Contractors and municipal crews disinfect market squares, school yards, bus stops and animal pens on foot, with a tank on their backs and their faces in the mist. They need an outdoor wheeled robot that carries the liquid, drives by hand radio and throws a mist where the operator points it, while the operator stays upwind.

It works on paving, short grass and ramps, in sun, rain and its own drifting disinfectant. It must pass a 900 mm gate with its spraying head stowed. It must be possible to aim the mist to both sides and upward without moving the vehicle. Crews refill at a tap, often away from the robot, so no single load of liquid may exceed what one person carries. If the radio link or the power is lost, the robot must stop by itself and stay stopped, also on a slope. Crews already own 24 V chargers.

| Need | Target or limit |
|---|---|
| Volume | 150 a year |
| Liquid on board | 30 L; no carried load over 20 kg |
| Mist | 1.2 L/min or more, reaching 6 m in still air |
| Aim | 240° round, level to 30° up |
| Work per charge | 1.5 h, driving and spraying on the level |
| Speed | 5 km/h |
| Slope, fully laden | climb short ramps of 10°, and hold on them |
| Stop from full speed | within 1 m on dry, level ground |
| Ground | 25 mm of twist with all wheels down; 80 mm clearance |
| Turning | within a 4.5 m wide lane |
| Size, head stowed | 1,400 long, 900 wide, 950 mm high |
| Dry mass | 90 kg |
| Abuse | 100 N pressed down on the spray outlet |
| Factory cost | €6,500, tooling included |

The designer's answer:

**What the numbers ask for**

I budget 70 kg dry. The battery and brakes may bring it to 80, so with 30 kg of liquid I calculate at 110 kg, or 1,080 N. A 10° slope pulls back with 1,080 × sin 10° = 187 N. On a 160 mm wheel radius that is 30 N·m, or 15 at each of two driven wheels. For bumps I take three times the static load.

**Where 30 litres go**

One 30 L can breaks the 20 kg carrying limit, so there are two of 15 L. On the 360 mm high rails, cans of this shape, 435 mm tall with their handles, would reach 795 mm. A cannon 169 mm deep above them would end at 964 mm or more, over the 950 allowed, and 30 kg would ride 237 mm higher. I hang the tanks beside the hull instead, between the wheels: a 650 mm wheelbase less one 320 mm tyre diameter leaves 330 mm for a 290 mm tank. The hull shrinks to 260 mm wide, and the whole is 782 mm over the cradle screws.

The handle stands 49 to 52 mm clear of the can's top, to let a gloved hand close round it. With 28 mm less, a 17 kg can may slip from the fingers. At full tilt the cannon's tail still swings about 40 mm above the handle. The grip is to be tried on a full can before the mould is made.

**Steering without tearing up grass**

Skid steering saves the linkage, but scrubs all four tyres. At 0.8 friction each of four driven wheels would need about 0.8 × 270 N × 0.74 × 160 mm = 26 N·m to turn on the spot, 0.74 being the share of the grip that lies along the wheel. Car steering needs two drive motors and one steering servo, which also serves the cost aim. Standing still, the two front wheels resist with about 0.8 × 270 N × 50 mm = 11 N·m each. Through the crank and arms that is some 17 N·m at the servo with the wheels straight and 21 at full lock; it gives 25.

The front beam rocks 3° each way on a 12 mm pin. Sprung wheels would ride better, but need four sets of links and dampers; a rigid axle would lift a wheel. The rocking gives 590 × sin 3° = 31 mm. The beam is 30 × 50 × 2 steel tube: 810 N at a wheel 295 mm out gives 239 N·m, and 60 MPa at the pivot hole.

**Driving and holding**

Each rear wheel has a 200 W gearmotor: 16 N·m rated, 40 peak. The slope alone takes 15, and rolling drag on grass pushes a climb above the rating, so long climbs are out. Spring-applied brakes hold 1 N·m × 30 = 30 N·m per wheel.

The two 198 mm motors lie end to end in an 80 mm square axle tube. Each rear wheel runs on its own 25 mm shaft in two 6005 bearings, so the gearbox carries torque only. With 810 N at the wheel, the 20 mm step sees 22 N·m and 28 MPa. The shafts and hubs are turned from C45.

**Throwing mist six metres**

Small drops lose their speed within a metre or two, so pressure alone won't carry them. A 70 mm ducted fan of 450 W blows through a duct that flattens to about 2,700 mm². If half the power reaches the jet, it leaves at about 50 m/s and still moves at roughly 3 m/s six metres out. Three hollow-cone nozzles of 0.5 L/min sit under the air outlet, fed at 6 bar by a bought diaphragm pump.

**Aiming it**

The cannon turns 135° to each side of straight back. Some 25° farther round it would meet the lamp. That range needs no slip ring or rotary union: hose and wires lie in an 800 mm spiral and rise through the hollow bearing. A worm gearmotor holds the pan angle without a brake, and a slip hub protects it when someone shoves the cannon.

For tilt, 100 N on the outlet, 444 mm from the axis, makes 44 N·m, and the cannon's own weight adds about 5. A worm motor like the pan's gives 3.5 N·m and would need another 14:1 stage. A linear actuator on a 73 mm arm needs 680 N; it pushes 750 and holds 1,500. It is self-locking and lies inside the cannon's tail.

**Making 150 a year**

The cost aim rules out dedicated press tools for the structure. The hull is mostly 2 mm steel, laser-cut, folded, welded and powder-coated. The upper decks, cover, cradles and the cannon's frame are folded 5052 aluminium, which keeps the upper works light. Bends have inner radii equal to the sheet thickness, and clinch nuts replace welded ones.

Rails and cross bars are sawn 20 mm slotted profile, so decks and bars bolt on anywhere. The tanks are rotationally moulded HDPE from one shared mould; only the outlet is drilled on different sides. Blow moulding would need a dearer tool for 300 pieces.

The barrel and muzzle could be printed, but they are large, and 150 pairs a year repay simple aluminium injection tools. They ask for 2.5 mm walls and draft. ASA stands the sun. The manifold is 316 stainless, and the hood and turret shell 304.

**Keeping the electrics dry and the stop certain**

A 24 V, 50 Ah lithium battery matches the voltage of the crews' chargers; whether these suit lithium cells and stay below the 7.5 A charging fuse must be checked. Battery, drivers and contactor sit in a closed bay between foam gaskets, with cable glands and a membrane vent. The spray board has its own sealed box with M12 sockets.

Both stop buttons lie in one loop with the contactor coil and the brakes. Lost radio or lost supply opens the contactor and lets the brake springs bite; only the start button restores it. A normally closed valve per tank stops the tanks siphoning into each other.

**Building and servicing**

The frame is welded and coated first. Each rear shaft, bearing and motor set slides in from the side as a cartridge and is plugged in through the tube's top. Electrics and battery go in from below and drop out the same way. The steering servo lifts out through a hatch. Pump deck and pan deck are built on the bench, then bolted to the rails; the tanks follow, then the turret and cannon, and the wheels last.

**Check against the brief**

- Liquid: met, without slack; each can holds about 15 L brimful and weighs some 17 kg.
- Flow: 1.5 L/min by the nozzles' rating at 6 bar; whether the pump holds that pressure at this flow is to be tested. Reach: to be tested.
- Aim: met, 270° and 35°. The limit switches respond about 10° before each end of the pan, so if they halt the drive at once, some 250° remain. The actuator uses 47 of its 50 mm.
- Work per charge: 1,200 Wh × 85% / 650 W = 1.57 h; thin, to be tested.
- Speed: met, 95 rpm gives 1.59 m/s, or 5.7 km/h.
- Slope: holding missed. The brakes' torque is enough, 30 against 15 N·m, but nose downhill the braked rear tyres carry only some 430 N and need a grip of 187 / 430 = 0.43, which wet grass may not give; the remedy stands at the end. Tyre grip in the wet is to be tested. Climbing relies on the motors' short-time rating and isn't shown: 15 N·m and the drag lie under the 40 peak, but for how long the motors bear it must be worked out.
- Stop: the brakes alone would give 375 N and 0.4 m, but braking unloads the rear tyres, which slide first. At 0.6 friction on some 410 N they give 245 N: 110 × 1.59² / (2 × 245) = 0.57 m. That leaves 0.27 s for the link's time-out, the contactor and the brakes to act; these delays have to be added up, and the stop is to be tested.
- Ground: met, 31 mm of twist and 96 mm clearance under the lowest screws.
- Turning: met, about 3.8 m over the tyres.
- Size: met, 1,246 × 782 × 835 mm with the cannon level and straight back.
- Dry mass: 70 to 80 kg expected; to be weighed.
- Abuse: met, 680 N on an actuator that holds 1,500; the post it pushes on sees about 25 MPa. Its 10 mm trunnion rod sees 680 × 126 / 4 = 21 N·m and 220 MPa, so the 42CrMo4 must be ordered quenched and tempered, to yield at 650 or more.
- Rain and disinfectant: not shown. Chlorine attacks the bare aluminium, from the cannon's cheeks and turret floor to the arch plates and rails, and the brass check valve; the buyer has yet to name the agents, and the bare aluminium needs a coating and the valve another metal.
- Cost: not costed; a priced parts list, tools included, is due before release. Only three motors for driving and steering, tool-free sheet metal, one tank mould and aluminium injection tools serve it.

Weak spots I accept: there are no springs. A full load lasts 20 minutes at full flow, so crews refill several times per charge. A few sensor plugs on the spray board are alike; a swap burns nothing but gives false readings, so each input is tried before the first run. Not accepted, but open: the level sensor must see through 1 mm of air and 3 mm of tank wall, all of its 4 mm range. That leaves nothing for scatter, so one with a longer range is needed. The hood's six folds still need proving for tool room on the brake.

To do next: give the front wheels spring-applied brakes in the stop loop too. With four tyres holding, a grip of 187 / 1,060 = 0.18 is enough; room at the hubs, mass, cost and the draw on a thin charge have to be worked out. The model that follows doesn't have these brakes yet, and they hold up its release.

design.py (build123d, millimetres) builds the pieces and their assembly, and ends with product, the parts list, where each made piece names the folder of its shop programs. Its other words: bodies: what moves as one, the first standing still; joins: how the copies of a body hold; joints: a tree, each at 0 in the pose drawn; after: joints that move first; holds_by: the pair that keeps a setting, or hand, or load; stops: copies that meet at the end of a range; loops: pins that close a linkage; couples: gears, screws, belts and cables; rolls: how it runs on the floor; cables: drawn only; order: each copy with the way it comes from, and how far; show: about six seconds of the product at work; along: threaded on before the wire is fixed; carries: the load of its use; yearly: how many are made in a year; spec: the ratings, loads, sizes and flows of such a product; drives: what moves each axis; tools: tool points with their payload. Part 1 of 5:

FILE: design.py
"""Outdoor disinfection robot: a car-steered base with two tanks and a flat mist cannon on a pan and tilt head.
The steered end is -x, so the left side is -y. Pieces of the turret and the cannon have x along the jet."""

import functools
import math

from build123d import *


SIDES = {"left": -1, "right": 1}
PITCH = {3: 0.5, 4: 0.7, 5: 0.8, 6: 1, 8: 1.25, 10: 1.5, 12: 1.75}  # ISO metric coarse
CLEAR = {3: 3.4, 4: 4.5, 5: 5.5, 6: 6.6, 8: 9}  # ISO 273 medium
G18, G18_PITCH, G14, G14_PITCH = 9.73, 0.907, 13.16, 1.337  # ISO 7-1 pipe threads: tapered R plugs and fittings seal in parallel Rp ports, with thread sealant
SINK = 2.28  # a countersink over its thread, for ISO 10642
CLINCH = {3: (4.2, 6.3, 1.5), 4: (5.4, 7.9, 2), 5: (6.4, 8.7, 2), 6: (8.7, 11, 4)}  # self-clinching nuts: hole, body and height
SLIP, GRIP = 0.04, 0.02  # taken off a shaft where a hub slides on, and off a bore that holds a bearing
PILOT = 2.7  # for 3.5 mm thread-forming screws
LEAD_IN = 0.5  # chamfer at the mouth of a close bore
DOWEL_D, DOWEL_L, DOWEL_SLIP = 4, 12, 0.02  # ISO 2338 m6, pressed into one piece and sliding in the other

# Wheels: tyre 13 x 5.00-6 on a three-bolt rim
WHEELBASE, TRACK = 650, 590
FRONT_X, REAR_X = -WHEELBASE / 2, WHEELBASE / 2
TYRE_R, TYRE_W, SIPES = 160, 125, 48
AXLE_Z = TYRE_R
BEAD_R, RIM_R, RIM_W, RIM_T = 76, 87, 100, 3
HUB_FACE, HUB_NOSE_D, HUB_FLANGE_D, HUB_FLANGE_T, WHEEL_PCD = 303, 52, 104, 8, 84
WHEEL_TURN = -20

# Hull
HULL_T, HULL_Y, HULL_FRONT, HULL_REAR, HULL_LOW, HULL_TOP, HULL_LIP = 2, 130, -290, 441, 104, 330, 28
FRONT_WALL_T, FRONT_WINDOW, MID_WALL_X = 3, (124, 120, 0, 245), -160
END_LIP, END_SCREW_IN, END_SCREW_Y = 24, 14, 50
SEAL_T, SEAL_GAP, SEAL_R, LIMITER_D = 3, 2, 3, 10  # the foam under deck and over belly pan is squeezed by a third, down to the limiter washers
DECK_T, PAN_T = 2, 2.5
DECK_LOW, PAN_TOP = HULL_TOP + SEAL_GAP, HULL_LOW - SEAL_GAP
DECK_Z = DECK_LOW + DECK_T
ROD_WINDOW = (-253, 125, 56, 30)  # x, z, length and height of the tie rods' way
SHELF_X, SHELF_Z, SHELF_W, SHELF_T, SHELF_SCREW_Y = (-124, 262), 240, 20, 5, 88
WALL_TIE, TIE_MOUNT = (432, 319), (10, 14, 8)
NOSE_X, NOSE_Y, NOSE_KNEE, CHIN_X, NOSE_FLANGE = -382, 80, 238, -350, 28
NOSE_BOLTS = [(97, z) for z in (118, 210, 312)]
HATCH, HATCH_WAY, HATCH_PITCH = (92, 112), 76, (60, 96)
MID_GLAND, GLAND_HOLE = (62, 281), 16.3
GLANDS = {"receiver": (-115, -60), "payload": (130, 70), "fan": (130, 35), "stop": (130, 0)}
REAR_STOP, START_BUTTON, MAIN_SWITCH, VOLTMETER, CHARGE_SOCKET, VENT = (-75, 290), (-75, 235), (-10, 212), (45, 215), (90, 215), (90, 160)
PANEL_HOLE = 22.3  # IEC 60947-5-1, 22 mm
FUSE_BOX_AT, FUSE_FLANGE, FUSE_WAY, FUSE_PITCH, FUSE_DEEP = (25, 283), (110, 68, 4), (84, 46), (98, 56), 32

# Front axle and steering
BEAM_W, BEAM_H, BEAM_WALL, BEAM_Y, BEAM_LOW = 30, 50, 2, 200, 131
PIVOT_Z, ROCK = BEAM_LOW + BEAM_H / 2, 3  # the beam rocks 3 degrees each way: 31 mm of twist in the ground between the front wheels
PIVOT_D, PIVOT_L, PIVOT_BOSS_D, PIVOT_PLATE_T, PIVOT_GAP = 12, 48, 20, 5, 1.2
PIVOT_GRIP, E_CLIP = 43, (10, 20, 1.2)  # DIN 6799
SLIDE_PAD, SLIDE_PAD_Y = (20, 40, 1), 66
KINGPIN_Y, KINGPIN_D, EAR_W, EAR_T, EAR_LAP = 255, 12, 26, 10, 35
KNUCKLE_D, KNUCKLE_H, KNUCKLE_IN, KNUCKLE_OUT = 52, 39, 17, 22
ARM_T, ARM_BACK, ARM_IN, ARM_SCREWS = 8, 78, 38, [(-10, 16), (10, 16)]
ARM_LOW = AXLE_Z - KNUCKLE_H / 2 - ARM_T
STEER_X, STEER_FACE, STEER_PLATE_T, STEER_PLATE_W = -205, 157, 6, 124
CRANK_L, CRANK_PIN_Y, CRANK_W, CRANK_T, CRANK_HUB_D, CRANK_TAIL, CRANK_NOSE = 60, 14, 48, 17, 30, 18, 11
STEER_RANGE, STEER_STOP = 32.5, 34  # of the crank: 30 degrees at the inner wheel
BALL_SPACER, BALL_WASHER, SHIM_T = 2.5, 1.6, 0.5  # shims set the kingpins' end play
TIE_D, TIE_L, TIE_THREAD = 10, 156, 22
FRONT_HUB_IN, FRONT_HUB_OUT, FRONT_BEARINGS = 279, 323, (282, 306)  # 6004
STUB_END, STUB_THREAD, AXLE_WASHER_T = 317, 22, 5

# Rear axle
TUBE, TUBE_WALL, TUBE_Y, END_PLATE_T, FLANGE_D, FLANGE_T, FLANGE_PCD = 80, 2, 198, 8, 116, 10, 98
MOTOR_FACE = TUBE_Y + END_PLATE_T
MOTOR_W, MOTOR_L, GEARBOX_L, SPIGOT_D, MOTOR_PCD = 60, 168, 72, 50, 70  # 60 mm servo flange
BRAKE_L, ENCODER_L, MOTOR_PLUG_D, MOTOR_PLUG_L = 30, 24, 17, 38
OUTPUT_D, OUTPUT_ROOT, OUTPUT_L, OUTPUT_KEY_L = 14, 5, 35, 25  # the key bears 57 MPa at a wheel's rated torque, 89 at the steering's
HOUSING_D, HOUSING_END, HOUSING_BORE, REAR_BEARINGS, BEARING_W = 60, 280, 38, (222, 256), 12  # 6005
SHAFT_D, SHAFT_END, COLLAR_D, JOURNAL_D, JOURNAL_COLLAR_D = 20, 311, 26, 25, 31
SHAFT_IN, SOCKET_DEEP, SOCKET_RELIEF = MOTOR_FACE + OUTPUT_ROOT + 1, 30, (19.5, 5)  # the wheel shaft's hollow end takes the gearbox's output
REAR_HUB_IN, REAR_HUB_OUT, SEAL_D, SEAL_Y, HUB_KEY_Y = 268, 312, 35, 273, 293
TUBE_HOLE_Y, TUBE_HOLE_D = MOTOR_FACE - MOTOR_L - BRAKE_L + ENCODER_L / 2, 25  # over each motor's socket
TUBE_VENTS, TUBE_VENT_D = [(y, 0) for y in range(-100, 101, 40)], 20

# Battery and electrics
BATTERY, BATTERY_X, BATTERY_PLUG, BATTERY_PLUG_AT = (300, 150, 118), 45, (22, 36, 18), (50, 103)
PAD_T, PAD_W, BATTERY_RISE = 5, 15, 3.4  # the foam is squeezed by a third
STOP_W, STOP_H = 70, 28
STRAP_X, STRAP_W, STRAP_T, STRAP_FOOT = (-45, 135), 30, 1.5, 23
HEAT_PLATE, HEAT_PLATE_T = (-134, 275, 97), 3
DRIVER, DRIVERS, DRIVER_HOLES = (118, 75, 33), [(175, -44), (175, 44), (-52, 44)], 108
CONTACTOR, CONTACTOR_HOLES, SHUNT, SHUNT_AT, SHUNT_HOLES = (-72, -45), 60, (96, 50, 22), (61, 50), 84
BASE_BOARD, BASE_BOARD_AT, SPRAY_BOARD, BOARD_T, BOARD_RIM, STANDOFF = (100, 70), (40, -45), (120, 80), 1.6, 4, 8
BASE_PLUGS = {"supply": (-42, 16), "loop": (-42, 1), "coil": (-42, -12), "brakes": (-31, -29), "can": (42, 16), "radio": (-14, -28)}
SPRAY_PLUGS = {"supply": (-52, 25), "pump": (-52, 11), "lamp": (-52, 0), "radio": (-52, -11), "left level": (-52, -23), "right level": (-36, -33),
               "pan": (52, 20), "tilt": (52, 1), "fan": (52, -14), "left limit": (52, -25.5), "right limit": (36, -33), "valves": (-19, -33), "angle": (10, -33)}
VH_PITCH = 3.96  # JST VH: the stop loop takes the outer ways of a three-way plug
RECEIVER_BOX, RECEIVER_AT, BOX_WALL, LID_T = (162, 110, 19), (-239, 306), 2.5, 5
GASKET_W, GASKET_H, GASKET_GROOVE, GASKET_IN, GASKET_R = 3, 3, 2.2, 3.5, 22  # the foam is squeezed by 27%
RECEIVER_SCREWS, RECEIVER_SOCKET = [(-30, -16), (58, -16)], (-2, 26, 54, 17)
SPRAY_BOX, SPRAY_BOX_Z = (156, 104, 36), 417  # upright behind the tail plate, with its lid to the rear
BOX_SOCKETS = {"radio": (-1, -29), "tanks": (-1, -4), "pump": (-1, 21), "supply": (1, -29), "turret": (1, -4), "pan": (1, 21)}  # side, and height from the middle
SOCKET_RISE, SOCKET_TAIL, PLUG_OUT, PLUG_REACH = 21, 15, 25, 24  # M12 connectors, IEC 61076-2-101

# Rails and bars: 20 series profile, slot 6
PROFILE, SLOT_LIP, SLOT_DEEP = 20, 1.8, 6.1
RAIL_Y, RAIL_FRONT, RAIL_REAR, RAIL_SPACER = 115, -316, 420, 6
RAIL_TOP = DECK_Z + RAIL_SPACER + PROFILE
RAIL_SCREW_X = [-278 + 110 * k for k in range(7)]
BAR_X, BAR_Y, HANGER_Y, ARCH_SCREW_Y = (-145, 174), 236, (185, 228), (150, 205)
BAR_COUNTERBORE = 7  # the screws' heads bear on the profile's core

# Cradles and tanks
PLATE_T, CRADLE_T, CRADLE_Y, CRADLE_LOW = 10, 4, 384, 119
HANGER_OUTLINE = [(CRADLE_Y, 125), (CRADLE_Y, 228), (258, RAIL_TOP), (172, RAIL_TOP), (172, 298), (205, 298), (256, 281), (258, 240), (298, 190), (298, 125)]
ARCH_OUTLINE = [(CRADLE_Y, 262), (CRADLE_Y, 362), (236, 518), (134, 518), (134, 356), (252, 356), (350, 262)]
ARCH_WINDOW = [(324, 392), (226, 494), (158, 494), (158, 392)]
ARCH_X = BAR_X[1] - PROFILE / 2 - PLATE_T / 2
LATTICE = [(-154, CRADLE_LOW), (-14, CRADLE_LOW), (171, 260), (171, 361), (-154, 207)]
LATTICE_WINDOWS = [[(-119, 143), (-35, 143), (14, 180), (-17, 244), (-119, 198)], [(39, 197), (137, 268), (137, 319), (8, 255)]]
LATTICE_SCREWS = [(BAR_X[0], 141), (ARCH_X, 283), (ARCH_X, 327)]
CRADLE_BOLTS, CRADLE_FLANGE_X, CRADLE_FLANGE_Z = [(-100, 162), (-35, 162)], (-138, 24), 176
STAY = [(34, CRADLE_LOW), (104, CRADLE_LOW), (188, 318), (188, RAIL_TOP), (165, RAIL_TOP), (165, 340), (34, 176)]
TANK, TANK_X, TANK_Y, TANK_WALL = (290, 168, 350), 7, 298, 3  # 15 L each
TANK_Z = CRADLE_LOW + CRADLE_T
TANK_CORNER, TANK_SHOULDER, TANK_HEEL, HANDLE_W = 42, 40, 22, 36
HANDLE = [(-84, 330), (-84, 372), (-42, 436), (96, 419), (136, 330)]
HANDLE_EYE = [(-24, 310), (-42, 402), (74, 399), (70, 310)]  # leaves a gloved hand 49 mm over the can's top
NECK_AT, NECK_LEAN, NECK_D, NECK_L, NECK_BORE = (-97, 377), 22, 36, 16, 24
NECK_PITCH, NECK_THREAD_Z, NECK_BEAD = 5, 8.5, 1.3
OUTLET, OUTLET_D, BOSS_H, COUPLING_L, ELBOW_L = (-42, 262), 19, 12, 34, 26  # high on the inner wall
LEVEL_SENSOR, LEVEL_SENSOR_D, LEVEL_SENSOR_L = (70, 160), 12, 50  # senses through the wall, with 1.4 L left
TANK_STOP_AT, TANK_STOP_H, TANK_STOP_FOOT, TANK_STOP_PAD = (-85, 275), 40, 34, 26
TANK_STOP_SCREWS = [(TANK_STOP_AT[0] - 21, TANK_STOP_AT[1] + z) for z in (-11, 11)]

# Cover, decks and lamp
COVER_T, COVER_TOP, COVER_TOP_Y, COVER_KNEE = 2.5, 538, 60, 437
COVER_FRONT, COVER_STEP, COVER_REAR_Z = -138, 96, 497
COVER_SKIRT = [(-80, COVER_KNEE), (423, COVER_KNEE), (449, 410), (418, RAIL_TOP), (-80, RAIL_TOP)]
COVER_NOTCH, COVER_SLOTS = [(-74, 532), (-23, 532), (-6, 498), (-51, 498)], [(-20, 473, 30), (-22, 450, 36), (339, 450, 60)]
COVER_SCREW_X, COVER_SCREW_Z = (-55, 385), 376
HOSE_WINDOW = (32, 412, 186, 30)
COVER_TIE = (-96, 484)
COVER_STOP = (50, 478)  # the second stop button, on the right slope
UPPER_T, UPPER_Y, TAB_W, TAB_TOP = 3, 124, 28, 386
UPPER_Z = RAIL_TOP + UPPER_T
PUMP_DECK, PUMP_DECK_SCREWS, PAN_DECK, PAN_DECK_SCREWS = (-100, 158), (-88, 130), (190, 412), (205, 320)
TAIL_X, TAIL_Y, TAIL_SCREWS = 400, 90, [(384, -35), (384, 35)]
PUMP_AT, PUMP_FEET, PUMP_AXIS = (40, -58), [(x, y) for x in (-100, -40) for y in (-38, 38)], 38
VALVES, VALVES_AT, VALVE_PITCH, VALVE_FEET = (44, 56, 50), (-52, 57), 30, [(0, -36), (0, 36)]
LAMP_X, LAMP_D, LAMP_FOOT, LAMP_LENS, LAMP_CAP, LAMP_PCD = -100, 50, 112, 108, 7, 32
RISER_X, LINE_Z, VALVE_L, NIPPLE_L, CHECK_L = -55, 553, 54, 24, 56

# Pan stage
PAN_X, PAN_POSE, PAN_RANGE, PAN_STOP = 276, -70, 135, 137
STAGE, STAGE_Z, STAGE_T, STAGE_HOLE, RING_RECESS = (152, 396, 84), 488, 8, 72, 2
STAGE_LOW = STAGE_Z - RING_RECESS
STAGE_TOP = STAGE_LOW + STAGE_T
COLUMNS, COLUMN_D = [(x, y) for x in (203, 384) for y in (-70, 70)], 14
RING_BORE, RING_OD, RING_W, RING_PCI, RING_PCO = 35, 95, 15, 45, 83  # bolted crossed roller bearing
PAN_BORE, RING_SEAT, RING_PILOT = 30, 56, 3
MODULE, WHEEL_TEETH, PINION_TEETH, GEAR_W, BACKLASH = 1.5, 60, 24, 8, 0.2  # the recess, the dowels and the motor's pilot hold the centres to 0.13; the backlash allows 0.27
GEAR_CENTRES = MODULE * (WHEEL_TEETH + PINION_TEETH) / 2
GEAR_Z = STAGE_Z - RING_W - 2 - GEAR_W
SLIP_HUB_D, SLIP_HUB_L, PINION_BORE, FLAG_R = 24, 7, 14, 36
BRACKET_Z, BRACKET_X, BRACKET_Y, BRACKET_FOOT = 452, (17, 88), 56, 26
BRACKET_SCREWS = [(x, y) for x in (30, 75) for y in (-72, 72)]
BRACKET_DOWELS, WORM_PILOT_D, LIMIT_PITCH = [(52, -72), (52, 72)], 13, 0.5
SENSOR_TEETH, SENSOR_ANGLE, SENSOR_BUSH_D, SENSOR_SHAFT_D, SENSOR_HUB_D, SENSOR_HUB_L = 18, -38, 10, 6, 16, 7
# Hose and leads lie in a spiral on the pan deck, 800 mm between clamp and sleeve plug, which the pan winds and unwinds by three eighths of a turn.
LOOP_R, LOOP_ANGLE, LOOP_Z, LOOP_RISE, LOOP_CLIMB = 88, 880, 377, 85, 0.41
LOOP_CLAMP, LOOP_CLAMP_D = (240, 92), 25
PAN_LINES = {"fan": (4, 6, 9), "hose": (5, -6, 8), "tilt": (-7, 4, 5), "signal": (-6, -5, 4)}  # place in the bundle and in the plug, and diameter
WORM_HOLES = [(x, y) for x in (-35, 13) for y in (-15, 15)]
TABLE_D, TABLE_FLANGE_D, TABLE_FLANGE_T, V_RING_SEAT = 90, 106, 3, 7  # V-ring VA 90: 9 mm fitted

# Turret
FLOOR_Z, FLOOR_T, FLOOR_X = 506, 8, (-60, 138)
FLOOR_TOP = FLOOR_Z + FLOOR_T
SHELL_Y, SHELL_T, SHELL_NOSE = 75, 1.5, [(139, 573), (160, 532)]
SHELL_SIDE = [*SHELL_NOSE, (144, 504), (-64, 504), (-112, 572), (-96, 596), (28, 598)]
SHELL_SLOTS, SHELL_SCREW_X = [(62, 579, 60), (70, 567, 48), (78, 555, 36)], (-40, 115)
TILT_Z, TILT_POSE, TILT_RANGE, TILT_PIN_D = 565, 19, 35, 10
PEDESTAL_Y, PEDESTAL_W, PEDESTAL_SCREWS = 56.5, 44, (-12, 12)
LEVER, LEVER_ANGLE, POST_T, POST_X, POST_SCREWS = 78, 75, 8, (28, 72), (38, 62)
POST_TIP = (LEVER * math.cos(math.radians(LEVER_ANGLE)), TILT_Z + LEVER * math.sin(math.radians(LEVER_ANGLE)))

# Cannon, from the tilt axis
CHEEK_Y, CHEEK_T = 63, 3
CHEEK = [(138, 210), (355, 208), (355, 184), (138, 166), (138, 101), (37, 22), (16, -20), (-24, -18), (-34, 38), (-25, 104), (-134, 160), (-134, 190)]
CHEEK_TOP_X, CHEEK_LIP = (-90, 138), 24
CHEEK_WINDOW = [(-92, 160), (0, 118), (36, 118), (36, 228), (-74, 234), (-100, 190)]
LENS, LENS_T, LENS_SCREWS = [(2, 30), (36, 30), (122, 97), (18, 97)], 3, [(18, 38), (32, 90)]
LENS_WINDOW, LED_AT = [(28, 48), (44, 48), (92, 86), (42, 86)], (54, 73)
PIN_FLANGE_D, PIN_FLANGE_T, PIN_SCREWS = 30, 3, [(0, -11.5), (0, 11.5)]
TRUNNION, TRUNNION_D, EYE_W = (-120, 175), 10, 14
SPINE_X, SPINE_Z, SPINE_T, SPINE_SCREWS = (62, 140), 101, 2, [(80, 119), (122, 119)]
FAN_Z, FAN_X, FAN_D, FAN_FLANGE, FAN_HOLES, BLADES = 192, (13, 68), 70, 88, 76, 9
FAN_PLATE_T, FAN_PLATE_H, FAN_PLATE_SCREWS, DUCT_FLANGE_T = 2, 92, [(55, 165), (55, 219)], 3
DUCT = [(FAN_X[1] + FAN_PLATE_T + DUCT_FLANGE_T, 100, 71), (446, 90, 36)]  # x, width and height inside
DUCT_T, DUCT_SLOPE = 1, 0.8  # the flanks' run over their rise
SHELL_WALL, DRAFT, GLUE_GAP = 2.5, 1 / 80, 0.2
# Eight-sided sections: x, underside and its half width, foot and head of the flank, its half width, top and its half width
BARREL = [(143, 101, 60, 165, 211, 78, 228, 62), (291, 128, 53, 165, 211, 78, 228, 62)]
JOINT_X, MOUTH_X = 368, 490
MOUTH_CUT = [(450, 230), (474, 207), (468, 180), (482, 155), (486, 128)]
SEAM_W, SEAM_DEEP = 1.5, 0.6
BARREL_SCREWS, BARREL_POSTS, POST_D, SPIGOT_L = [(183, 196), (343, 196)], (12, 10), 7.1, 14  # where the drafted flanks meet the standoffs
BAFFLE_X, BAFFLE_T = 440, 3
MANIFOLD, MANIFOLD_Z, GALLERY_X, NOZZLE_Y, MANIFOLD_SCREW_Y = (30, 90, 16), 157, -16, (-30, 0, 30), 15
HOOD_T, HOOD_Y, HOOD_BEVEL, HOOD_CREASE, HOOD_FALL = 1, 89, 20, 174, 1 / 16
HOOD_RIDGE, HOOD_EAVE, HOOD_TIP, HOOD_WAIST = (-192, 445), (-205, 392), (-251, 218), (-183, 293)
HOOD_REAR_Z, HOOD_HEM, HOOD_HEM_Y, HOOD_HEM_Z = 270, (-72, 146), 68, 102
HOOD_SLOTS, HOOD_GILLS = [(37, 290, 199), (40, 211, 210), (42, 106, 221)], [(-139, 88, 160), (-111, 59, 141), (-73, 25, 124)]
HOOD_SCREW_X, HOOD_SCREW_Y = (-70, 120), 50


ON = (Align.CENTER, Align.CENTER, Align.MIN)
UNDER = (Align.CENTER, Align.CENTER, Align.MAX)
X, Y, Z = Vector(1, 0, 0), Vector(0, 1, 0), Vector(0, 0, 1)


def level(z):
    """A sketch plane for (x, y)."""
    return Plane.XY.offset(z)


def side(y):
    """A sketch plane for (x, z), facing -y."""
    return Plane((0, y, 0), X, -Y)


def cross(x):
    """A sketch plane for (y, z), facing +x."""
    return Plane((x, 0, 0), Y, X)


def polar(r, degrees):
    return r * math.cos(math.radians(degrees)), r * math.sin(math.radians(degrees))


def circle_of(d, count, start=0):
    return [polar(d / 2, start + 360 * k / count) for k in range(count)]


def pair(at, apart):
    return [(at[0] - apart / 2, at[1]), (at[0] + apart / 2, at[1])]


def corners(length, width, x=0, y=0):
    return [(x + a * length / 2, y + b * width / 2) for a, b in ((-1, -1), (1, -1), (1, 1), (-1, 1))]


def outline(plane, points, r=0):
    """A sketch of one polygon, with its corners rounded."""
    with BuildSketch(plane) as sketch:
        Polygon(*points, align=None)
        if r:
            fillet(sketch.vertices(), r)
    return sketch.sketch


def window(plane, points, r, depth):
    """Cuts a polygon through what lies within depth of the plane."""
    extrude(outline(plane, points, r), depth, both=True, mode=Mode.SUBTRACT)


def holes(plane, spots, d, depth, way=-1):
    """Cuts round holes from the plane, against its normal unless way is 1."""
    with Locations(*[plane.location * Pos(*spot) for spot in spots]):
        Cylinder(d / 2, depth, align=UNDER if way < 0 else ON, mode=Mode.SUBTRACT)


def tapped(plane, spots, d, depth, way=-1):
    """Blind threads, with the core drilled three pitches deeper."""
    holes(plane, spots, d, depth, way)
    holes(plane, spots, round(d - PITCH[d], 1), depth + 3 * PITCH[d], way)


def sunk(plane, spots, d, depth):
    """Holes for countersunk screws, ISO 10642."""
    with Locations(*[plane.location * Pos(*spot) for spot in spots]):
        CounterSinkHole(CLEAR[d] / 2, SINK * d / 2, depth, 90)


def close_bores(plane, spots, d, depth, way=-1):
    """Reamed holes with a lead-in at the plane."""
    holes(plane, spots, d, depth, way)
    with Locations(*[plane.location * Pos(*spot) for spot in spots]):
        Cone(d / 2 + way * LEAD_IN, d / 2 - way * LEAD_IN, 2 * LEAD_IN, align=UNDER if way < 0 else ON, mode=Mode.SUBTRACT)


def posts(plane, spots, d, height):
    with Locations(*[plane.location * Pos(*spot) for spot in spots]):
        Cylinder(d / 2, height, align=ON)


def hexagon(plane, across, height, mode=Mode.ADD):
    extrude(outline(plane, circle_of(across / math.cos(math.pi / 6), 6)), height, dir=plane.z_dir, mode=mode)


def turn(profile, mode=Mode.ADD):
    """Revolves a section of (radius, z) about z."""
    revolve(outline(Plane.XZ, profile), Axis.Z, mode=mode)


def fold(t, outside, *walls):
    """Sheet metal from the flat faces of its skin. Walls that share an edge meet in a bend whose inner radius is t; outside is where the first one faces."""
    walls, bends = [[Vector(p) for p in wall] for wall in walls], []
    normal = lambda w: sum((a.cross(b) for a, b in zip(w, w[1:] + w[:1])), Vector()).normalized()
    edge = lambda w, p, q: next((k for k in range(len(w)) if (w[k - 1] - p).length + (w[k] - q).length < 1e-6), None)
    if normal(walls[0]).dot(outside) < 0:
        walls[0].reverse()
    for n, child in enumerate(walls):
        for parent in walls[:n]:
            for k in range(len(parent)):
                if edge(child, parent[k - 1], parent[k]) is not None:
                    child.reverse()
                if (j := edge(child, parent[k], parent[k - 1])) is not None:
                    bends.append((parent, k, child, j))
    with BuildPart() as sheet:
        for a, k, b, j in bends:
            na, nb, along = normal(a), normal(b), (a[k] - a[k - 1]).normalized()
            angle, convex = na.get_angle(nb), nb.cross(-along).dot(na) < 0
            r = 2 * t if convex else t
            back = r * math.tan(math.radians(angle / 2))
            for wall, i, inward in ((a, k, na.cross(along)), (b, j, nb.cross(-along))):  # each wall ends where the bend begins
                for end, beyond in ((i - 1, i - 2), (i, (i + 1) % len(wall))):
                    run = wall[beyond] - wall[end]
                    wall[end] = wall[end] + run * (back / run.dot(inward))
            p = a[k - 1] + along * max(0, (b[j] - a[k - 1]).dot(along))
            q = a[k] + along * min(0, (b[j - 1] - a[k]).dot(along))
            revolve(Face(Wire.make_polygon([p, q, q - na * t, p - na * t])), Axis(p + na * (-r if convex else r), na.cross(nb)), angle)
        for wall in walls:
            extrude(Face(Wire.make_polygon(wall)), t, dir=-normal(wall))
    return sheet.part


def strip(t, outside, x0, x1, line):
    """A folded strip from x0 to x1 whose skin follows a line of (y, z)."""
    return fold(t, outside, *[[(x0, *a), (x1, *a), (x1, *b), (x0, *b)] for a, b in zip(line, line[1:])])


def keyway(plane, bore, width, deep, length):
    """A hub's keyway, DIN 6885, toward the plane's x."""
    extrude(outline(plane, corners(bore / 2 + deep, width, (bore / 2 + deep) / 2)), length, dir=plane.z_dir, mode=Mode.SUBTRACT)


def key_seat(z, d, width, length, deep):
    """A shaft's seat for a round-ended key, toward +x."""
    with BuildSketch(Plane((d / 2 - deep, 0, z), Z, X)) as seat:
        SlotOverall(length, width)
    extrude(seat.sketch, width, dir=X, mode=Mode.SUBTRACT)


def gear_outline(plane, teeth):
    """Involute teeth of 20 degrees, with a tooth on +x."""
    r = MODULE * teeth / 2
    base, root, tip = r * math.cos(math.radians(20)), r - 1.25 * MODULE, r + MODULE
    involute = lambda at: math.degrees(math.tan(a := math.acos(min(base / at, 1))) - a)
    half = lambda at: math.degrees((math.pi * MODULE - BACKLASH) / (4 * r)) + involute(r) - involute(at)
    with BuildSketch(plane) as sketch:
        with BuildLine():
            for k in range(teeth):
                middle, radii = 360 * k / teeth, (root, r, tip)
                rise, fall = [polar(at, middle - half(at)) for at in radii], [polar(at, middle + half(at)) for at in radii[::-1]]
                ThreePointArc(*rise)
                Line(rise[-1], fall[0])
                ThreePointArc(*fall)
                Line(fall[-1], polar(root, middle + 360 / teeth - half(root)))
        make_face()
    return sketch.sketch


# ---------------------------------------------------------------- hull
HULL_IN = HULL_Y - HULL_T
RECEIVER_NUTS = [(RECEIVER_AT[0] + x, RECEIVER_AT[1] + z) for x, z in RECEIVER_SCREWS]
END_SCREWS = {way: [(x + way * END_SCREW_IN, s * END_SCREW_Y) for s in (-1, 1)] for x, way in ((MID_WALL_X, 1), (HULL_REAR, -1))}
HULL_SCREWS = [(x, s * RAIL_Y) for x in RAIL_SCREW_X for s in (-1, 1)] + END_SCREWS[1] + END_SCREWS[-1]  # the same in deck and belly pan
FUSE_SCREWS = corners(*FUSE_PITCH, *FUSE_BOX_AT)


def side_wall(s):
    y = s * HULL_Y
    with BuildPart() as wall:
        add(strip(HULL_T, -Z, HULL_FRONT, HULL_REAR, [(y - s * HULL_LIP, HULL_LOW), (y, HULL_LOW), (y, HULL_TOP), (y - s * HULL_LIP, HULL_TOP)]))
        window(side(y), corners(TUBE + 0.6, TUBE + 0.6, REAR_X, AXLE_Z - 0.3), TUBE_WALL, HULL_T)  # rests on the axle tube
        window(side(y), corners(*ROD_WINDOW[2:], *ROD_WINDOW[:2]), 6, HULL_T)
        holes(level(HULL_TOP), [(x, s * RAIL_Y) for x in RAIL_SCREW_X], CLINCH[5][0], HULL_TOP - HULL_LOW)
        holes(side(y), TANK_STOP_SCREWS, CLINCH[5][0], HULL_T, s)
        holes(side(y), [WALL_TIE], CLEAR[4], HULL_T, s)
        holes(side(y), CRADLE_BOLTS, CLINCH[6][0], HULL_T, s)
        if s < 0:
            holes(side(y), RECEIVER_NUTS, CLINCH[4][0], HULL_T)
    return wall.part


def make_left_wall():
    return side_wall(-1)


def make_right_wall():
    return side_wall(1)


def bulkhead_outline(low_end, top_end, relief=0):
    """Fills the hull's section, clear of the walls' bends, with a tongue between the walls' lips at the top and at the bottom."""
    low, top, lip, cut = HULL_LOW + HULL_T, HULL_TOP - HULL_T, HULL_Y - HULL_LIP - 0.2, 4
    notch = lambda z, way: [(lip, z + way * relief), (lip + HULL_T, z + way * relief), (lip + HULL_T, z)] if relief else [(lip, z)]
    half = [(lip, low_end), *notch(low, 1), (HULL_IN - cut, low), (HULL_IN, low + cut), (HULL_IN, top - cut), (HULL_IN - cut, top), *notch(top, -1)[::-1], (lip, top_end)]
    return half + [(-y, z) for y, z in half[::-1]]


def make_front_bulkhead():
    with BuildPart() as plate:
        extrude(outline(Plane.XY, bulkhead_outline(PAN_TOP + 0.5, DECK_LOW - 0.5)), FRONT_WALL_T, dir=Z)
        holes(Plane.XY, [(s * y, z) for y, z in NOSE_BOLTS for s in (-1, 1)], CLINCH[6][0], FRONT_WALL_T, 1)
        window(Plane.XY, corners(*FRONT_WINDOW), 12, FRONT_WALL_T)
    return plate.part


def end_wall(x, way):
    """Shuts one end of the dry bay. Its lips carry the gaskets from wall to wall; the seam welds close the bends' reliefs."""
    points = bulkhead_outline(HULL_LOW, HULL_TOP, 2 * HULL_T)
    lip = points[0][0]
    lips = [[(x, -lip, z), (x, lip, z), (x + way * END_LIP, lip, z), (x + way * END_LIP, -lip, z)] for z in (HULL_LOW, HULL_TOP)]
    add(fold(HULL_T, -way * X, [(x, y, z) for y, z in points], *lips))
    holes(level(HULL_TOP), END_SCREWS[way], CLINCH[5][0], HULL_TOP - HULL_LOW)


def make_middle_bulkhead():
    with BuildPart() as plate:
        end_wall(MID_WALL_X, 1)
        holes(cross(MID_WALL_X), [MID_GLAND], GLAND_HOLE, HULL_T, 1)
    return plate.part


def make_rear_panel():
    face = cross(HULL_REAR)
    with BuildPart() as plate:
        end_wall(HULL_REAR, -1)
        holes(face, [REAR_STOP, START_BUTTON, MAIN_SWITCH, VOLTMETER], PANEL_HOLE, HULL_T)
        holes(face, [CHARGE_SOCKET, VENT], GLAND_HOLE, HULL_T)
        window(face, corners(*FUSE_WAY, *FUSE_BOX_AT), 5, HULL_T)
        holes(face, FUSE_SCREWS, CLINCH[4][0], HULL_T)
    return plate.part


BEND_OUT, LIP_Y = 2 * HULL_T, HULL_Y - HULL_LIP
GASKET_HALF = [(HULL_REAR - BEND_OUT, HULL_Y - BEND_OUT), (HULL_FRONT, HULL_Y - BEND_OUT), (HULL_FRONT, LIP_Y), (MID_WALL_X + BEND_OUT, LIP_Y)]
GASKET_OUTLINE = GASKET_HALF + [(x, -y) for x, y in GASKET_HALF[::-1]]
GASKET_WINDOW = corners(HULL_REAR - MID_WALL_X - 2 * END_LIP, 2 * LIP_Y, (HULL_REAR + MID_WALL_X) / 2)


def make_hull_gasket():
    """Rings the dry bay; its tails run on beside the steering bay, which is wet and drains. Its holes grip the limiter washers."""
    with BuildPart() as gasket:
        extrude(outline(Plane.XY, GASKET_OUTLINE, SEAL_R), SEAL_T, dir=Z)
        window(Plane.XY, GASKET_WINDOW, SEAL_R, SEAL_T)
        holes(Plane.XY, HULL_SCREWS, LIMITER_D, SEAL_T, 1)
    return gasket.part


def make_shelf_bar():
    with BuildPart() as bar:
        Box(SHELF_W, 2 * HULL_IN, SHELF_T, align=UNDER)
        holes(Plane.XY, [(0, -SHELF_SCREW_Y), (0, SHELF_SCREW_Y)], 5, SHELF_T)
    return bar.part


def make_deck():
    with BuildPart() as deck:
        extrude(outline(Plane.XY, [(HULL_FRONT, -HULL_Y), (HULL_REAR, -HULL_Y), (HULL_REAR, HULL_Y), (HULL_FRONT, HULL_Y)], 3), DECK_T, dir=Z)
        holes(Plane.XY, HULL_SCREWS, CLEAR[5] + 0.5, DECK_T, 1)
        holes(Plane.XY, GLANDS.values(), GLAND_HOLE, DECK_T, 1)
        window(Plane.XY, corners(HATCH_WAY, HATCH_WAY, STEER_X), 6, DECK_T)
        holes(Plane.XY, corners(*HATCH_PITCH, STEER_X), CLINCH[4][0], DECK_T, 1)
    return deck.part


def make_servo_hatch():
    """The steering servo lifts out here, between the rails."""
    with BuildPart() as hatch:
        extrude(outline(Plane.XY, corners(*HATCH), 5), DECK_T, dir=Z)
        holes(Plane.XY, corners(*HATCH_PITCH), CLEAR[4] + 0.5, DECK_T, 1)
    return hatch.part


STRAP_Y = BATTERY[1] / 2 + 0.5 + STRAP_T
STRAP_SCREW_Y = STRAP_Y + STRAP_FOOT - 8
STOP_X, STOP_HOLES = BATTERY[0] / 2 + 1, pair((0, STRAP_T + STRAP_FOOT - 8), STOP_W - 20)
STRAP_SCREWS = [(x, s * STRAP_SCREW_Y) for x in STRAP_X for s in (-1, 1)] + [(BATTERY_X + s * (STOP_X + v), u) for s in (-1, 1) for u, v in STOP_HOLES]


def make_belly_pan():
    with BuildPart() as pan:
        extrude(outline(Plane.XY, [(HULL_FRONT, -HULL_IN), (HULL_REAR, -HULL_IN), (HULL_REAR, HULL_IN), (HULL_FRONT, HULL_IN)], 5), PAN_T, dir=-Z)
        holes(Plane.XY, HULL_SCREWS, CLEAR[5] + 1, PAN_T)
        holes(Plane.XY, STRAP_SCREWS, CLEAR[4] + 0.5, PAN_T)
        holes(Plane.XY, [(STEER_X, -70), (STEER_X, 70)], 6.5, PAN_T)  # the steering bay's drains
    return pan.part


BEAM_WAY = BEAM_W + 2 * PIVOT_GAP
BEAM_STOP_Z = PIVOT_Z + BEAM_H / 2 / math.cos(math.radians(ROCK)) + NOSE_Y * math.tan(math.radians(ROCK))


def nose_side(s):
    y = s * NOSE_Y
    profile = [(HULL_FRONT, HULL_LOW), (HULL_FRONT, DECK_Z), (NOSE_X, DECK_Z), (NOSE_X, NOSE_KNEE), (CHIN_X, HULL_LOW)]
    with BuildPart() as wall:
        add(fold(HULL_T, -s * Y, [(x, y - s * HULL_T, z) for x, z in profile], [(HULL_FRONT, y + s * out, z) for out, z in ((-HULL_T, HULL_LOW), (-HULL_T, DECK_Z), (NOSE_FLANGE, DECK_Z), (NOSE_FLANGE, HULL_LOW))]))
        window(side(y), corners(BEAM_WAY, 2 * (BEAM_STOP_Z - HULL_LOW), FRONT_X, HULL_LOW), 2, HULL_T)  # the slot's end stops the rocking beam
        holes(cross(HULL_FRONT), [(s * b, z) for b, z in NOSE_BOLTS], CLEAR[6] + 1, HULL_T)
    return wall.part


def make_left_nose_side():
    return nose_side(-1)


def make_right_nose_side():
    return nose_side(1)


def make_nose_skin():
    half, back = NOSE_Y - HULL_T, HULL_FRONT - 2 * HULL_T
    line = [(back, DECK_Z), (NOSE_X, DECK_Z), (NOSE_X, NOSE_KNEE), (CHIN_X, HULL_LOW)]
    with BuildPart() as skin:
        add(fold(HULL_T, Z, *[[(a[0], -half, a[1]), (a[0], half, a[1]), (b[0], half, b[1]), (b[0], -half, b[1])] for a, b in zip(line, line[1:])]))
    return skin.part


# ---------------------------------------------------------------- wheels
def make_tyre():
    w, bead = TYRE_W / 2, RIM_W / 2
    with BuildPart() as tyre:
        with BuildSketch(Plane.XZ):
            with BuildLine():
                for s in (-1, 1):
                    Polyline((BEAD_R + 14, s * (bead - 8)), (BEAD_R, s * (bead - 10)), (BEAD_R, s * bead), (RIM_R + 1, s * bead), (RIM_R + 1, s * (bead + 5)))
                    ThreePointArc((RIM_R + 1, s * (bead + 5)), (112, s * w), (137, s * (w - 5)))
                    ThreePointArc((137, s * (w - 5)), (150, s * 46), (TYRE_R - 3, s * 30))
                    ThreePointArc((BEAD_R + 14, s * (bead - 8)), (122, s * (w - 8)), (TYRE_R - 13, s * 28))
                ThreePointArc((TYRE_R - 3, -30), (TYRE_R, 0), (TYRE_R - 3, 30))
                Line((TYRE_R - 13, -28), (TYRE_R - 13, 28))
            make_face()
            with Locations((TYRE_R, -11), (TYRE_R, 11)):  # the two grooves that run round the crown
                Rectangle(9, 4, mode=Mode.SUBTRACT)
        revolve(axis=Axis.Z)
        sipe = [(TYRE_R - 5, 16), (TYRE_R + 3, 16), (TYRE_R + 3, w + 2), (131, w + 2), (134, w - 7), (147, 43), (TYRE_R - 7, 29)]
        for s in (-1, 1):
            groove = Solid.extrude(Face(Wire.make_polygon([(r, 0.35 * z - 2, s * z) for r, z in sipe])), Y * 4)
            with PolarLocations(0, SIPES, s * 90 / SIPES):
                add(groove, mode=Mode.SUBTRACT)
    return tyre.part


def make_rim():
    w, disc, well = RIM_W / 2, HUB_FACE - TRACK / 2, BEAD_R - 8
    outer = [(well, 26), (BEAD_R, 32), (BEAD_R, w), (RIM_R, w), (RIM_R, w + RIM_T), (BEAD_R - RIM_T, w + RIM_T), (BEAD_R - RIM_T, 34), (well - RIM_T, 28)]
    web = [(well - RIM_T, disc + RIM_T), (HUB_NOSE_D / 2 + 0.1, disc + RIM_T), (HUB_NOSE_D / 2 + 0.1, disc), (well - RIM_T, disc)]
    with BuildPart() as rim:
        turn(outer + web + [(r, -z) for r, z in outer[::-1]])
        holes(level(disc), circle_of(WHEEL_PCD, 3), CLEAR[8], RIM_T, 1)
        posts(Plane((-well + 1, 0, 22), z_dir=(1, 0, 2)), [(0, 0)], 7, 24)  # valve
    return rim.part


# ---------------------------------------------------------------- rails, cradles and tanks
def profile_points():
    half = PROFILE / 2
    slot = [(half, half - 1), (half, 3.1), (half - SLOT_LIP, 3.1), (half - SLOT_LIP, 5.5), (6.6, 5.5), (half - SLOT_DEEP, 2.8)]
    face = slot + [(u, -v) for u, v in slot[::-1]]
    return [(u * c + v * s, v * c - u * s) for c, s in ((1, 0), (0, 1), (-1, 0), (0, -1)) for u, v in face]


def make_rail():
    with BuildPart() as rail:
        extrude(outline(cross(RAIL_FRONT), profile_points()), RAIL_REAR - RAIL_FRONT, dir=X)
        holes(level(PROFILE / 2), [(x, 0) for x in RAIL_SCREW_X], CLEAR[5], PROFILE)
        holes(level(PROFILE / 2), [(x, 0) for x in RAIL_SCREW_X], 9, SLOT_DEEP)
    return rail.part


BAR_HOLES = [(s * y, 0) for s in (-1, 1) for y in (RAIL_Y, *HANGER_Y)]


def make_cross_bar():
    with BuildPart() as bar:
        extrude(outline(cross(-BAR_Y), profile_points()), 2 * BAR_Y, dir=X)
        holes(level(PROFILE / 2), BAR_HOLES, CLEAR[5], PROFILE)
        holes(level(PROFILE / 2), BAR_HOLES, 9, BAR_COUNTERBORE)
    return bar.part


def make_hanger_plate():
    with BuildPart() as plate:
        extrude(outline(Plane.XY, HANGER_OUTLINE, 4), PLATE_T / 2, both=True)
        tapped(side(RAIL_TOP), [(y, 0) for y in HANGER_Y], 5, 14, 1)
        tapped(cross(CRADLE_Y), [(LATTICE_SCREWS[0][1], 0)], 5, 10)
    return plate.part


def make_arch_plate():
    with BuildPart() as plate:
        extrude(outline(Plane.XY, ARCH_OUTLINE, 6), PLATE_T / 2, both=True)
        window(Plane.XY, ARCH_WINDOW, 8, PLATE_T)
        holes(level(PLATE_T / 2), [(y, RAIL_TOP + PROFILE / 2) for y in ARCH_SCREW_Y], CLEAR[5], PLATE_T)
        tapped(cross(CRADLE_Y), [(z, 0) for _, z in LATTICE_SCREWS[1:]], 5, 10)
    return plate.part


STAY_Y = TANK_Y - TANK[1] / 2 - 1 - CRADLE_T


def cradle(s):
    """Lattice, floor, the flange on the hull, and the stay that holds the tank's inner side and hangs from the rear bar."""
    out, tab, front, heel = s * (CRADLE_Y + CRADLE_T), s * STAY_Y, LATTICE[0][0], LATTICE[1][0]
    tab_x, flange_x, relief = (STAY[0][0], STAY[1][0]), CRADLE_FLANGE_X, s * 3 * CRADLE_T
    floor = [(front, out), (heel, out), (heel, out - relief), (tab_x[1], s * 320), (tab_x[1], tab), (tab_x[0], tab), (tab_x[0], tab + relief), (flange_x[1], tab + relief),
             (flange_x[1], s * HULL_Y), (flange_x[0], s * HULL_Y), (flange_x[0], s * 320), (front, s * 345)]
    flange = [(x, s * HULL_Y, z) for x, z in zip(flange_x + flange_x[::-1], (CRADLE_LOW, CRADLE_LOW, CRADLE_FLANGE_Z, CRADLE_FLANGE_Z))]
    lip = [(x, tab, z) for x, z in STAY[3:5]] + [(x, s * (HANGER_Y[1] + 12), z) for x, z in STAY[4:2:-1]]
    with BuildPart() as part:
        add(fold(CRADLE_T, -Z, [(x, y, CRADLE_LOW) for x, y in floor], [(x, out, z) for x, z in LATTICE], [(x, tab, z) for x, z in STAY], lip, flange))
        for points in LATTICE_WINDOWS:
            window(side(out), points, 3, CRADLE_T)
        holes(side(out), LATTICE_SCREWS, CLEAR[5] + 1, CRADLE_T, s)
        holes(side(s * HULL_Y), CRADLE_BOLTS, CLEAR[6] + 1, CRADLE_T, -s)
        holes(level(RAIL_TOP), [(BAR_X[1], s * HANGER_Y[1])], CLEAR[5] + 0.5, CRADLE_T)
        holes(side(tab), [LEVEL_SENSOR], LEVEL_SENSOR_D, CRADLE_T, -s)
    return part.part


def make_left_cradle():
    return cradle(-1)


def make_right_cradle():
    return cradle(1)


def make_tank_stop():
    """Holds the tank's inner side ahead of its middle, as the stay does behind it. Its foot lies on z = 0, and x is upright."""
    reach = STAY_Y - HULL_Y
    with BuildPart() as stop:
        add(strip(CRADLE_T, -Z, -TANK_STOP_H / 2, TANK_STOP_H / 2, [(-TANK_STOP_FOOT, 0), (0, 0), (0, reach), (TANK_STOP_PAD, reach)]))
        holes(Plane.XY, [(z - TANK_STOP_AT[1], x - TANK_STOP_AT[0]) for x, z in TANK_STOP_SCREWS], CLEAR[5] + 0.5, CRADLE_T, 1)
    return stop.part


NECK = Plane((NECK_AT[0], 0, NECK_AT[1]), Y, Vector(-math.sin(math.radians(NECK_LEAN)), 0, math.cos(math.radians(NECK_LEAN))))


def neck_thread(r, turn=0):
    """One turn of the neck's round thread."""
    path = Helix(NECK_PITCH, NECK_PITCH, NECK_D / 2, (0, 0, NECK_THREAD_Z + turn * NECK_PITCH))
    return Solid.sweep(Face(Wire.make_circle(r, Plane(path @ 0, X, Y))), path, is_frenet=True)


@functools.cache
def tank_form(wall):
    """The can with its hollow handle, filler mound and neck, less wall all round."""
    length, width, height = TANK
    with BuildPart() as handle:
        with BuildSketch(Plane.XZ):
            Polygon(*HANDLE, align=None)
            fillet(vertices().filter_by(lambda v: v.Y > height), 20)
            add(outline(Plane.XY, HANDLE_EYE, 9), mode=Mode.SUBTRACT)
            if wall:
                offset(amount=-wall)
        extrude(amount=HANDLE_W / 2 - wall, both=True)
        fillet(handle.edges().filter_by(Axis.Y, reverse=True).filter_by(lambda e: e.center().Z > HANDLE[0][1] + 8), 8 - wall)
    with BuildPart() as mound:
        with BuildSketch(Plane.XZ):
            Polygon((0, -62), (69 - 1.2 * wall, -62), (NECK_D / 2 - wall, 2 - 0.33 * wall), (NECK_D / 2 - wall, NECK_L - wall), (0, NECK_L - wall), align=None)
            fillet(vertices().sort_by(Axis.Y)[2], 2.5 + wall)
            fillet(vertices().group_by(Axis.Y)[-1].sort_by(Axis.X)[-1], 1 + wall / 2)
        revolve(axis=Axis.Z)
        if not wall:
            add(neck_thread(NECK_BEAD))
    with BuildPart() as can:
        with BuildSketch(level(wall)):
            RectangleRounded(length - 2 * wall, width - 2 * wall, TANK_CORNER - wall)
        extrude(amount=height - 2 * wall)
        fillet(can.edges().group_by(Axis.Z)[-1], TANK_SHOULDER - wall)
        fillet(can.edges().group_by(Axis.Z)[0], TANK_HEEL - wall)
        add(handle.part)
        fillet(can.edges(Select.NEW).filter_by(lambda e: e.center().X > 0), 3 + wall)
        with Locations(NECK.location):
            add(mound.part)
    return can.part


def tank(s):
    """Both come from one mould, and stand on a closed floor; only the outlet's side differs."""
    with BuildPart() as can:
        add(tank_form(0))
        add(tank_form(TANK_WALL), mode=Mode.SUBTRACT)
        holes(NECK.offset(NECK_L), [(0, 0)], NECK_BORE, 2 * TANK_WALL)
        holes(side(-s * TANK[1] / 2), [OUTLET], OUTLET_D, TANK_WALL, -s)
    return can.part


def make_left_tank():
    return tank(-1)


def make_right_tank():
    return tank(1)


def make_filler_cap():
    """Drawn where it sits on the neck."""
    top = level(NECK_L + 3)
    with BuildPart() as cap:
        posts(level(NECK_L - 13), [(0, 0)], NECK_D + 8, 16)
        fillet(cap.edges().group_by(Axis.Z)[-1], 3)
        holes(level(NECK_L), [(0, 0)], NECK_D + 0.6, 13)
        for k in (-2, -1, 0):
            add(neck_thread(NECK_BEAD + 0.25, k + 0.1).rotate(Axis.Z, 36), mode=Mode.SUBTRACT)
        holes(top.offset(-4), circle_of(NECK_D + 9, 18), 2.4, 10)  # grip
        holes(top, [(0, 0)], 1.5, 3)  # vent
    return cap.part


# ---------------------------------------------------------------- cover
def slope_y(z):
    return COVER_TOP_Y + (HULL_Y - COVER_TOP_Y) * (COVER_TOP - z) / (COVER_TOP - COVER_KNEE)


def on_slope(s, x, z):
    """A plane on the outside of the cover's slope, facing outward."""
    return Plane((x, s * slope_y(z), z), X, Vector(0, s * (COVER_TOP - COVER_KNEE), HULL_Y - COVER_TOP_Y))

def make_cover():
    slope = [(COVER_FRONT, COVER_TOP), (COVER_STEP, COVER_TOP), (COVER_STEP + 30, COVER_REAR_Z), (400, COVER_REAR_Z), COVER_SKIRT[1], COVER_SKIRT[0]]
    top = [(x, s * COVER_TOP_Y, COVER_TOP) for x, s in ((COVER_FRONT, -1), (COVER_STEP, -1), (COVER_STEP, 1), (COVER_FRONT, 1))]
    with BuildPart() as cover:
        add(fold(COVER_T, Z, top, *[[(x, s * slope_y(z), z) for x, z in slope] for s in (-1, 1)], *[[(x, s * HULL_Y, z) for x, z in COVER_SKIRT] for s in (-1, 1)]))
        for s in (-1, 1):
            face = Plane((0, s * COVER_TOP_Y, COVER_TOP), X, X.cross(Vector(0, s * (COVER_TOP_Y - HULL_Y), COVER_TOP - COVER_KNEE)))
            flat = lambda x, z: tuple(face.to_local_coords(Vector(x, s * slope_y(z), z)))[:2]
            window(face, [flat(*p) for p in COVER_NOTCH], 2, COVER_T)
            for x, z, length in COVER_SLOTS:
                window(face, corners(length, 5, *flat(x, z)), 2, COVER_T)
            holes(on_slope(s, *COVER_TIE), [(0, 0)], CLEAR[4], COVER_T)
            skirt = side(s * HULL_Y)
            window(skirt, corners(*HOSE_WINDOW[2:], *HOSE_WINDOW[:2]), 6, COVER_T)
            window(skirt, corners(PROFILE + 4, 2 * PROFILE + 4, BAR_X[1], RAIL_TOP), 2, COVER_T)
            window(skirt, [(426, 418), (433, 409), (414, 375), (407, 382)], 2, COVER_T)
            holes(skirt, [(x, COVER_SCREW_Z) for x in COVER_SCREW_X], CLEAR[4] + 1, COVER_T, s)
        holes(on_slope(1, *COVER_STOP), [(0, 0)], PANEL_HOLE, COVER_T)
        holes(level(COVER_TOP), [(LAMP_X + x, y) for x, y in circle_of(LAMP_PCD, 3)], CLEAR[4], COVER_T)
        holes(level(COVER_TOP), [(LAMP_X, 0), (RISER_X, 0)], 13.5, COVER_T)
    return cover.part


def make_tail_plate():
    """Carries the spray box; the leads pass beside it."""
    foot = [(TAIL_X - 26, -55, UPPER_Z), (TAIL_X, -55, UPPER_Z), (TAIL_X, 55, UPPER_Z), (TAIL_X - 26, 55, UPPER_Z)]
    wall = [(55, UPPER_Z), (55, UPPER_Z + 7), (59, UPPER_Z + 7), (59, UPPER_Z + 1), (TAIL_Y, UPPER_Z + 1), (TAIL_Y, STAGE_LOW - 2)]
    with BuildPart() as plate:
        add(fold(COVER_T, -Z, foot, [(TAIL_X, y, z) for y, z in wall + [(-y, z) for y, z in wall[::-1]]]))
        holes(level(UPPER_Z), TAIL_SCREWS, CLEAR[4], COVER_T, 1)
        holes(cross(TAIL_X), [(y, SPRAY_BOX_Z + z) for y, z in box_corners(SPRAY_BOX)], 4, COVER_T)
    return plate.part


def bayonet(z):
    """The ring by which one stage of the lamp holds in the next."""
    return [(0, z), (18, z), (20, z + 4), (0, z + 4)]


def make_lamp_foot():
    with BuildPart() as foot:
        Cylinder(LAMP_D / 2, LAMP_FOOT, align=ON)
        for z in (6, 58):
            turn([(LAMP_D / 2 - 1, z), (LAMP_D / 2, z), (LAMP_D / 2, z + 1.5), (LAMP_D / 2 - 1, z + 1.5)], Mode.SUBTRACT)
        turn(bayonet(LAMP_FOOT))
        holes(Plane.XY, circle_of(LAMP_PCD, 3), 4, 9, 1)
        Cylinder(6.5, 6, align=UNDER)  # the lead's bush
        holes(level(-6), [(0, 0)], 10, 36, 1)
    return foot.part


def make_lamp_lens():
    with BuildPart() as lens:
        Cylinder(LAMP_D / 2, LAMP_LENS, align=ON)
        turn(bayonet(0), Mode.SUBTRACT)
        turn(bayonet(LAMP_LENS))
    return lens.part


def make_lamp_cap():
    with BuildPart() as cap:
        Cylinder(LAMP_D / 2, LAMP_CAP, align=ON)
        fillet(cap.edges().group_by(Axis.Z)[-1], 2)
        turn(bayonet(0), Mode.SUBTRACT)
    return cap.part


def box_corners(size):
    return corners(size[0] - 12, size[1] - 12)


def gasket_line(size, z, width):
    """A band round a box's rim that runs inside its screws."""
    with BuildSketch(level(z)) as band:
        for out, mode in ((width / 2, Mode.ADD), (-width / 2, Mode.SUBTRACT)):
            RectangleRounded(size[0] + 2 * (out - GASKET_IN), size[1] + 2 * (out - GASKET_IN), GASKET_R + out, mode=mode)
    return band.sketch


def make_gasket(size):
    with BuildPart() as gasket:
        extrude(gasket_line(size, size[2] - GASKET_GROOVE, GASKET_W), GASKET_H, dir=Z)
    return gasket.part


def open_box(size):
    """A printed box with a screw boss in each corner and a grooved rim."""
    length, width, height = size
    extrude(outline(Plane.XY, corners(length, width), 5), height, dir=Z)
    extrude(outline(level(BOX_WALL), corners(length - 2 * BOX_WALL, width - 2 * BOX_WALL), 2.5), height, dir=Z, mode=Mode.SUBTRACT)
    posts(Plane.XY, box_corners(size), 9, height)
    extrude(outline(level(height), corners(length, width), 5), 4, dir=-Z)
    window(level(height), corners(length - 2 * (GASKET_IN + 3), width - 2 * (GASKET_IN + 3)), GASKET_R - 3, 4)
    extrude(gasket_line(size, height, GASKET_W + 0.4), GASKET_GROOVE, dir=-Z, mode=Mode.SUBTRACT)
    holes(level(height), box_corners(size), PILOT, 13)


def make_receiver_box():
    with BuildPart() as box:
        open_box(RECEIVER_BOX)
        holes(Plane.XY, RECEIVER_SCREWS, CLEAR[4], BOX_WALL, 1)
    return box.part


def make_receiver_lid():
    with BuildPart() as lid:
        extrude(outline(Plane.XY, corners(*RECEIVER_BOX[:2]), 5), LID_T, dir=Z)
        holes(Plane.XY, box_corners(RECEIVER_BOX), 3.9, LID_T, 1)
        window(Plane.XY, corners(RECEIVER_SOCKET[2] - 5, RECEIVER_SOCKET[3] - 4, *RECEIVER_SOCKET[:2]), 1, LID_T)
    return lid.part


# ---------------------------------------------------------------- turret and cannon
def make_turret_side():
    with BuildPart() as plate:
        with BuildSketch():
            add(outline(Plane.XY, SHELL_SIDE, 3))
            for x, z, length in SHELL_SLOTS:
                with Locations((x, z)):
                    SlotOverall(length, 4, rotation=-14, mode=Mode.SUBTRACT)
        extrude(amount=SHELL_T / 2, both=True)
        holes(level(SHELL_T / 2), [(x, FLOOR_Z + FLOOR_T / 2) for x in SHELL_SCREW_X], CLEAR[4], SHELL_T)
    return plate.part


def make_turret_nose():
    """The frame between the tips of the two sides."""
    with BuildPart() as frame:
        Box(2 * (SHELL_Y - SHELL_T), math.dist(*SHELL_NOSE) - 2, SHELL_T, align=UNDER)
        window(Plane.XY, corners(2 * SHELL_Y - 18, 32), 5, SHELL_T)
    return frame.part


def make_green_lens():
    with BuildPart() as lens:
        extrude(outline(Plane.XY, LENS, 2), LENS_T / 2, both=True)
        holes(level(LENS_T / 2), LENS_SCREWS, CLEAR[3], LENS_T)
    return lens.part


def hood_top(x):
    return HOOD_REAR_Z - (x - HOOD_RIDGE[0]) * HOOD_FALL


def hood_seat(x, out=0):
    """The plane of the hood's inside at a screw, or of its outside."""
    return Plane((x, 0, hood_top(x)), Vector(1, 0, -HOOD_FALL), Vector(HOOD_FALL, 0, 1)).offset(0 if out else -HOOD_T)


HOOD_SCREWS = [(0, -HOOD_SCREW_Y), (0, HOOD_SCREW_Y)]


def cheek(s):
    """A side of the cannon's frame, with a lip that carries the hood."""
    y = s * (CHEEK_Y + CHEEK_T)
    top, face = [(x, hood_top(x) - HOOD_T * math.hypot(1, HOOD_FALL)) for x in CHEEK_TOP_X], side(y)
    with BuildPart() as part:
        add(fold(CHEEK_T, s * Y, [(x, y, z) for x, z in CHEEK + top], [(x, y, z) for x, z in top] + [(x, y - s * CHEEK_LIP, z) for x, z in top[::-1]]))
        window(face, CHEEK_WINDOW, 6, CHEEK_T)
        window(face, LENS_WINDOW, 3, CHEEK_T)
        close_bores(face, [(0, 0)], TILT_PIN_D, CHEEK_T, s)
        for spots, d in ((BARREL_SCREWS, POST_D), (PIN_SCREWS + LENS_SCREWS, 3), (FAN_PLATE_SCREWS + SPINE_SCREWS, CLEAR[4]), ([TRUNNION], CLEAR[5])):
            holes(face, spots, d, CHEEK_T, s)
        for x in HOOD_SCREW_X:
            holes(hood_seat(x), [(0, s * HOOD_SCREW_Y)], CLINCH[4][0], CHEEK_T)
    return part.part


def make_left_cheek():
    return cheek(-1)


def make_right_cheek():
    return cheek(1)
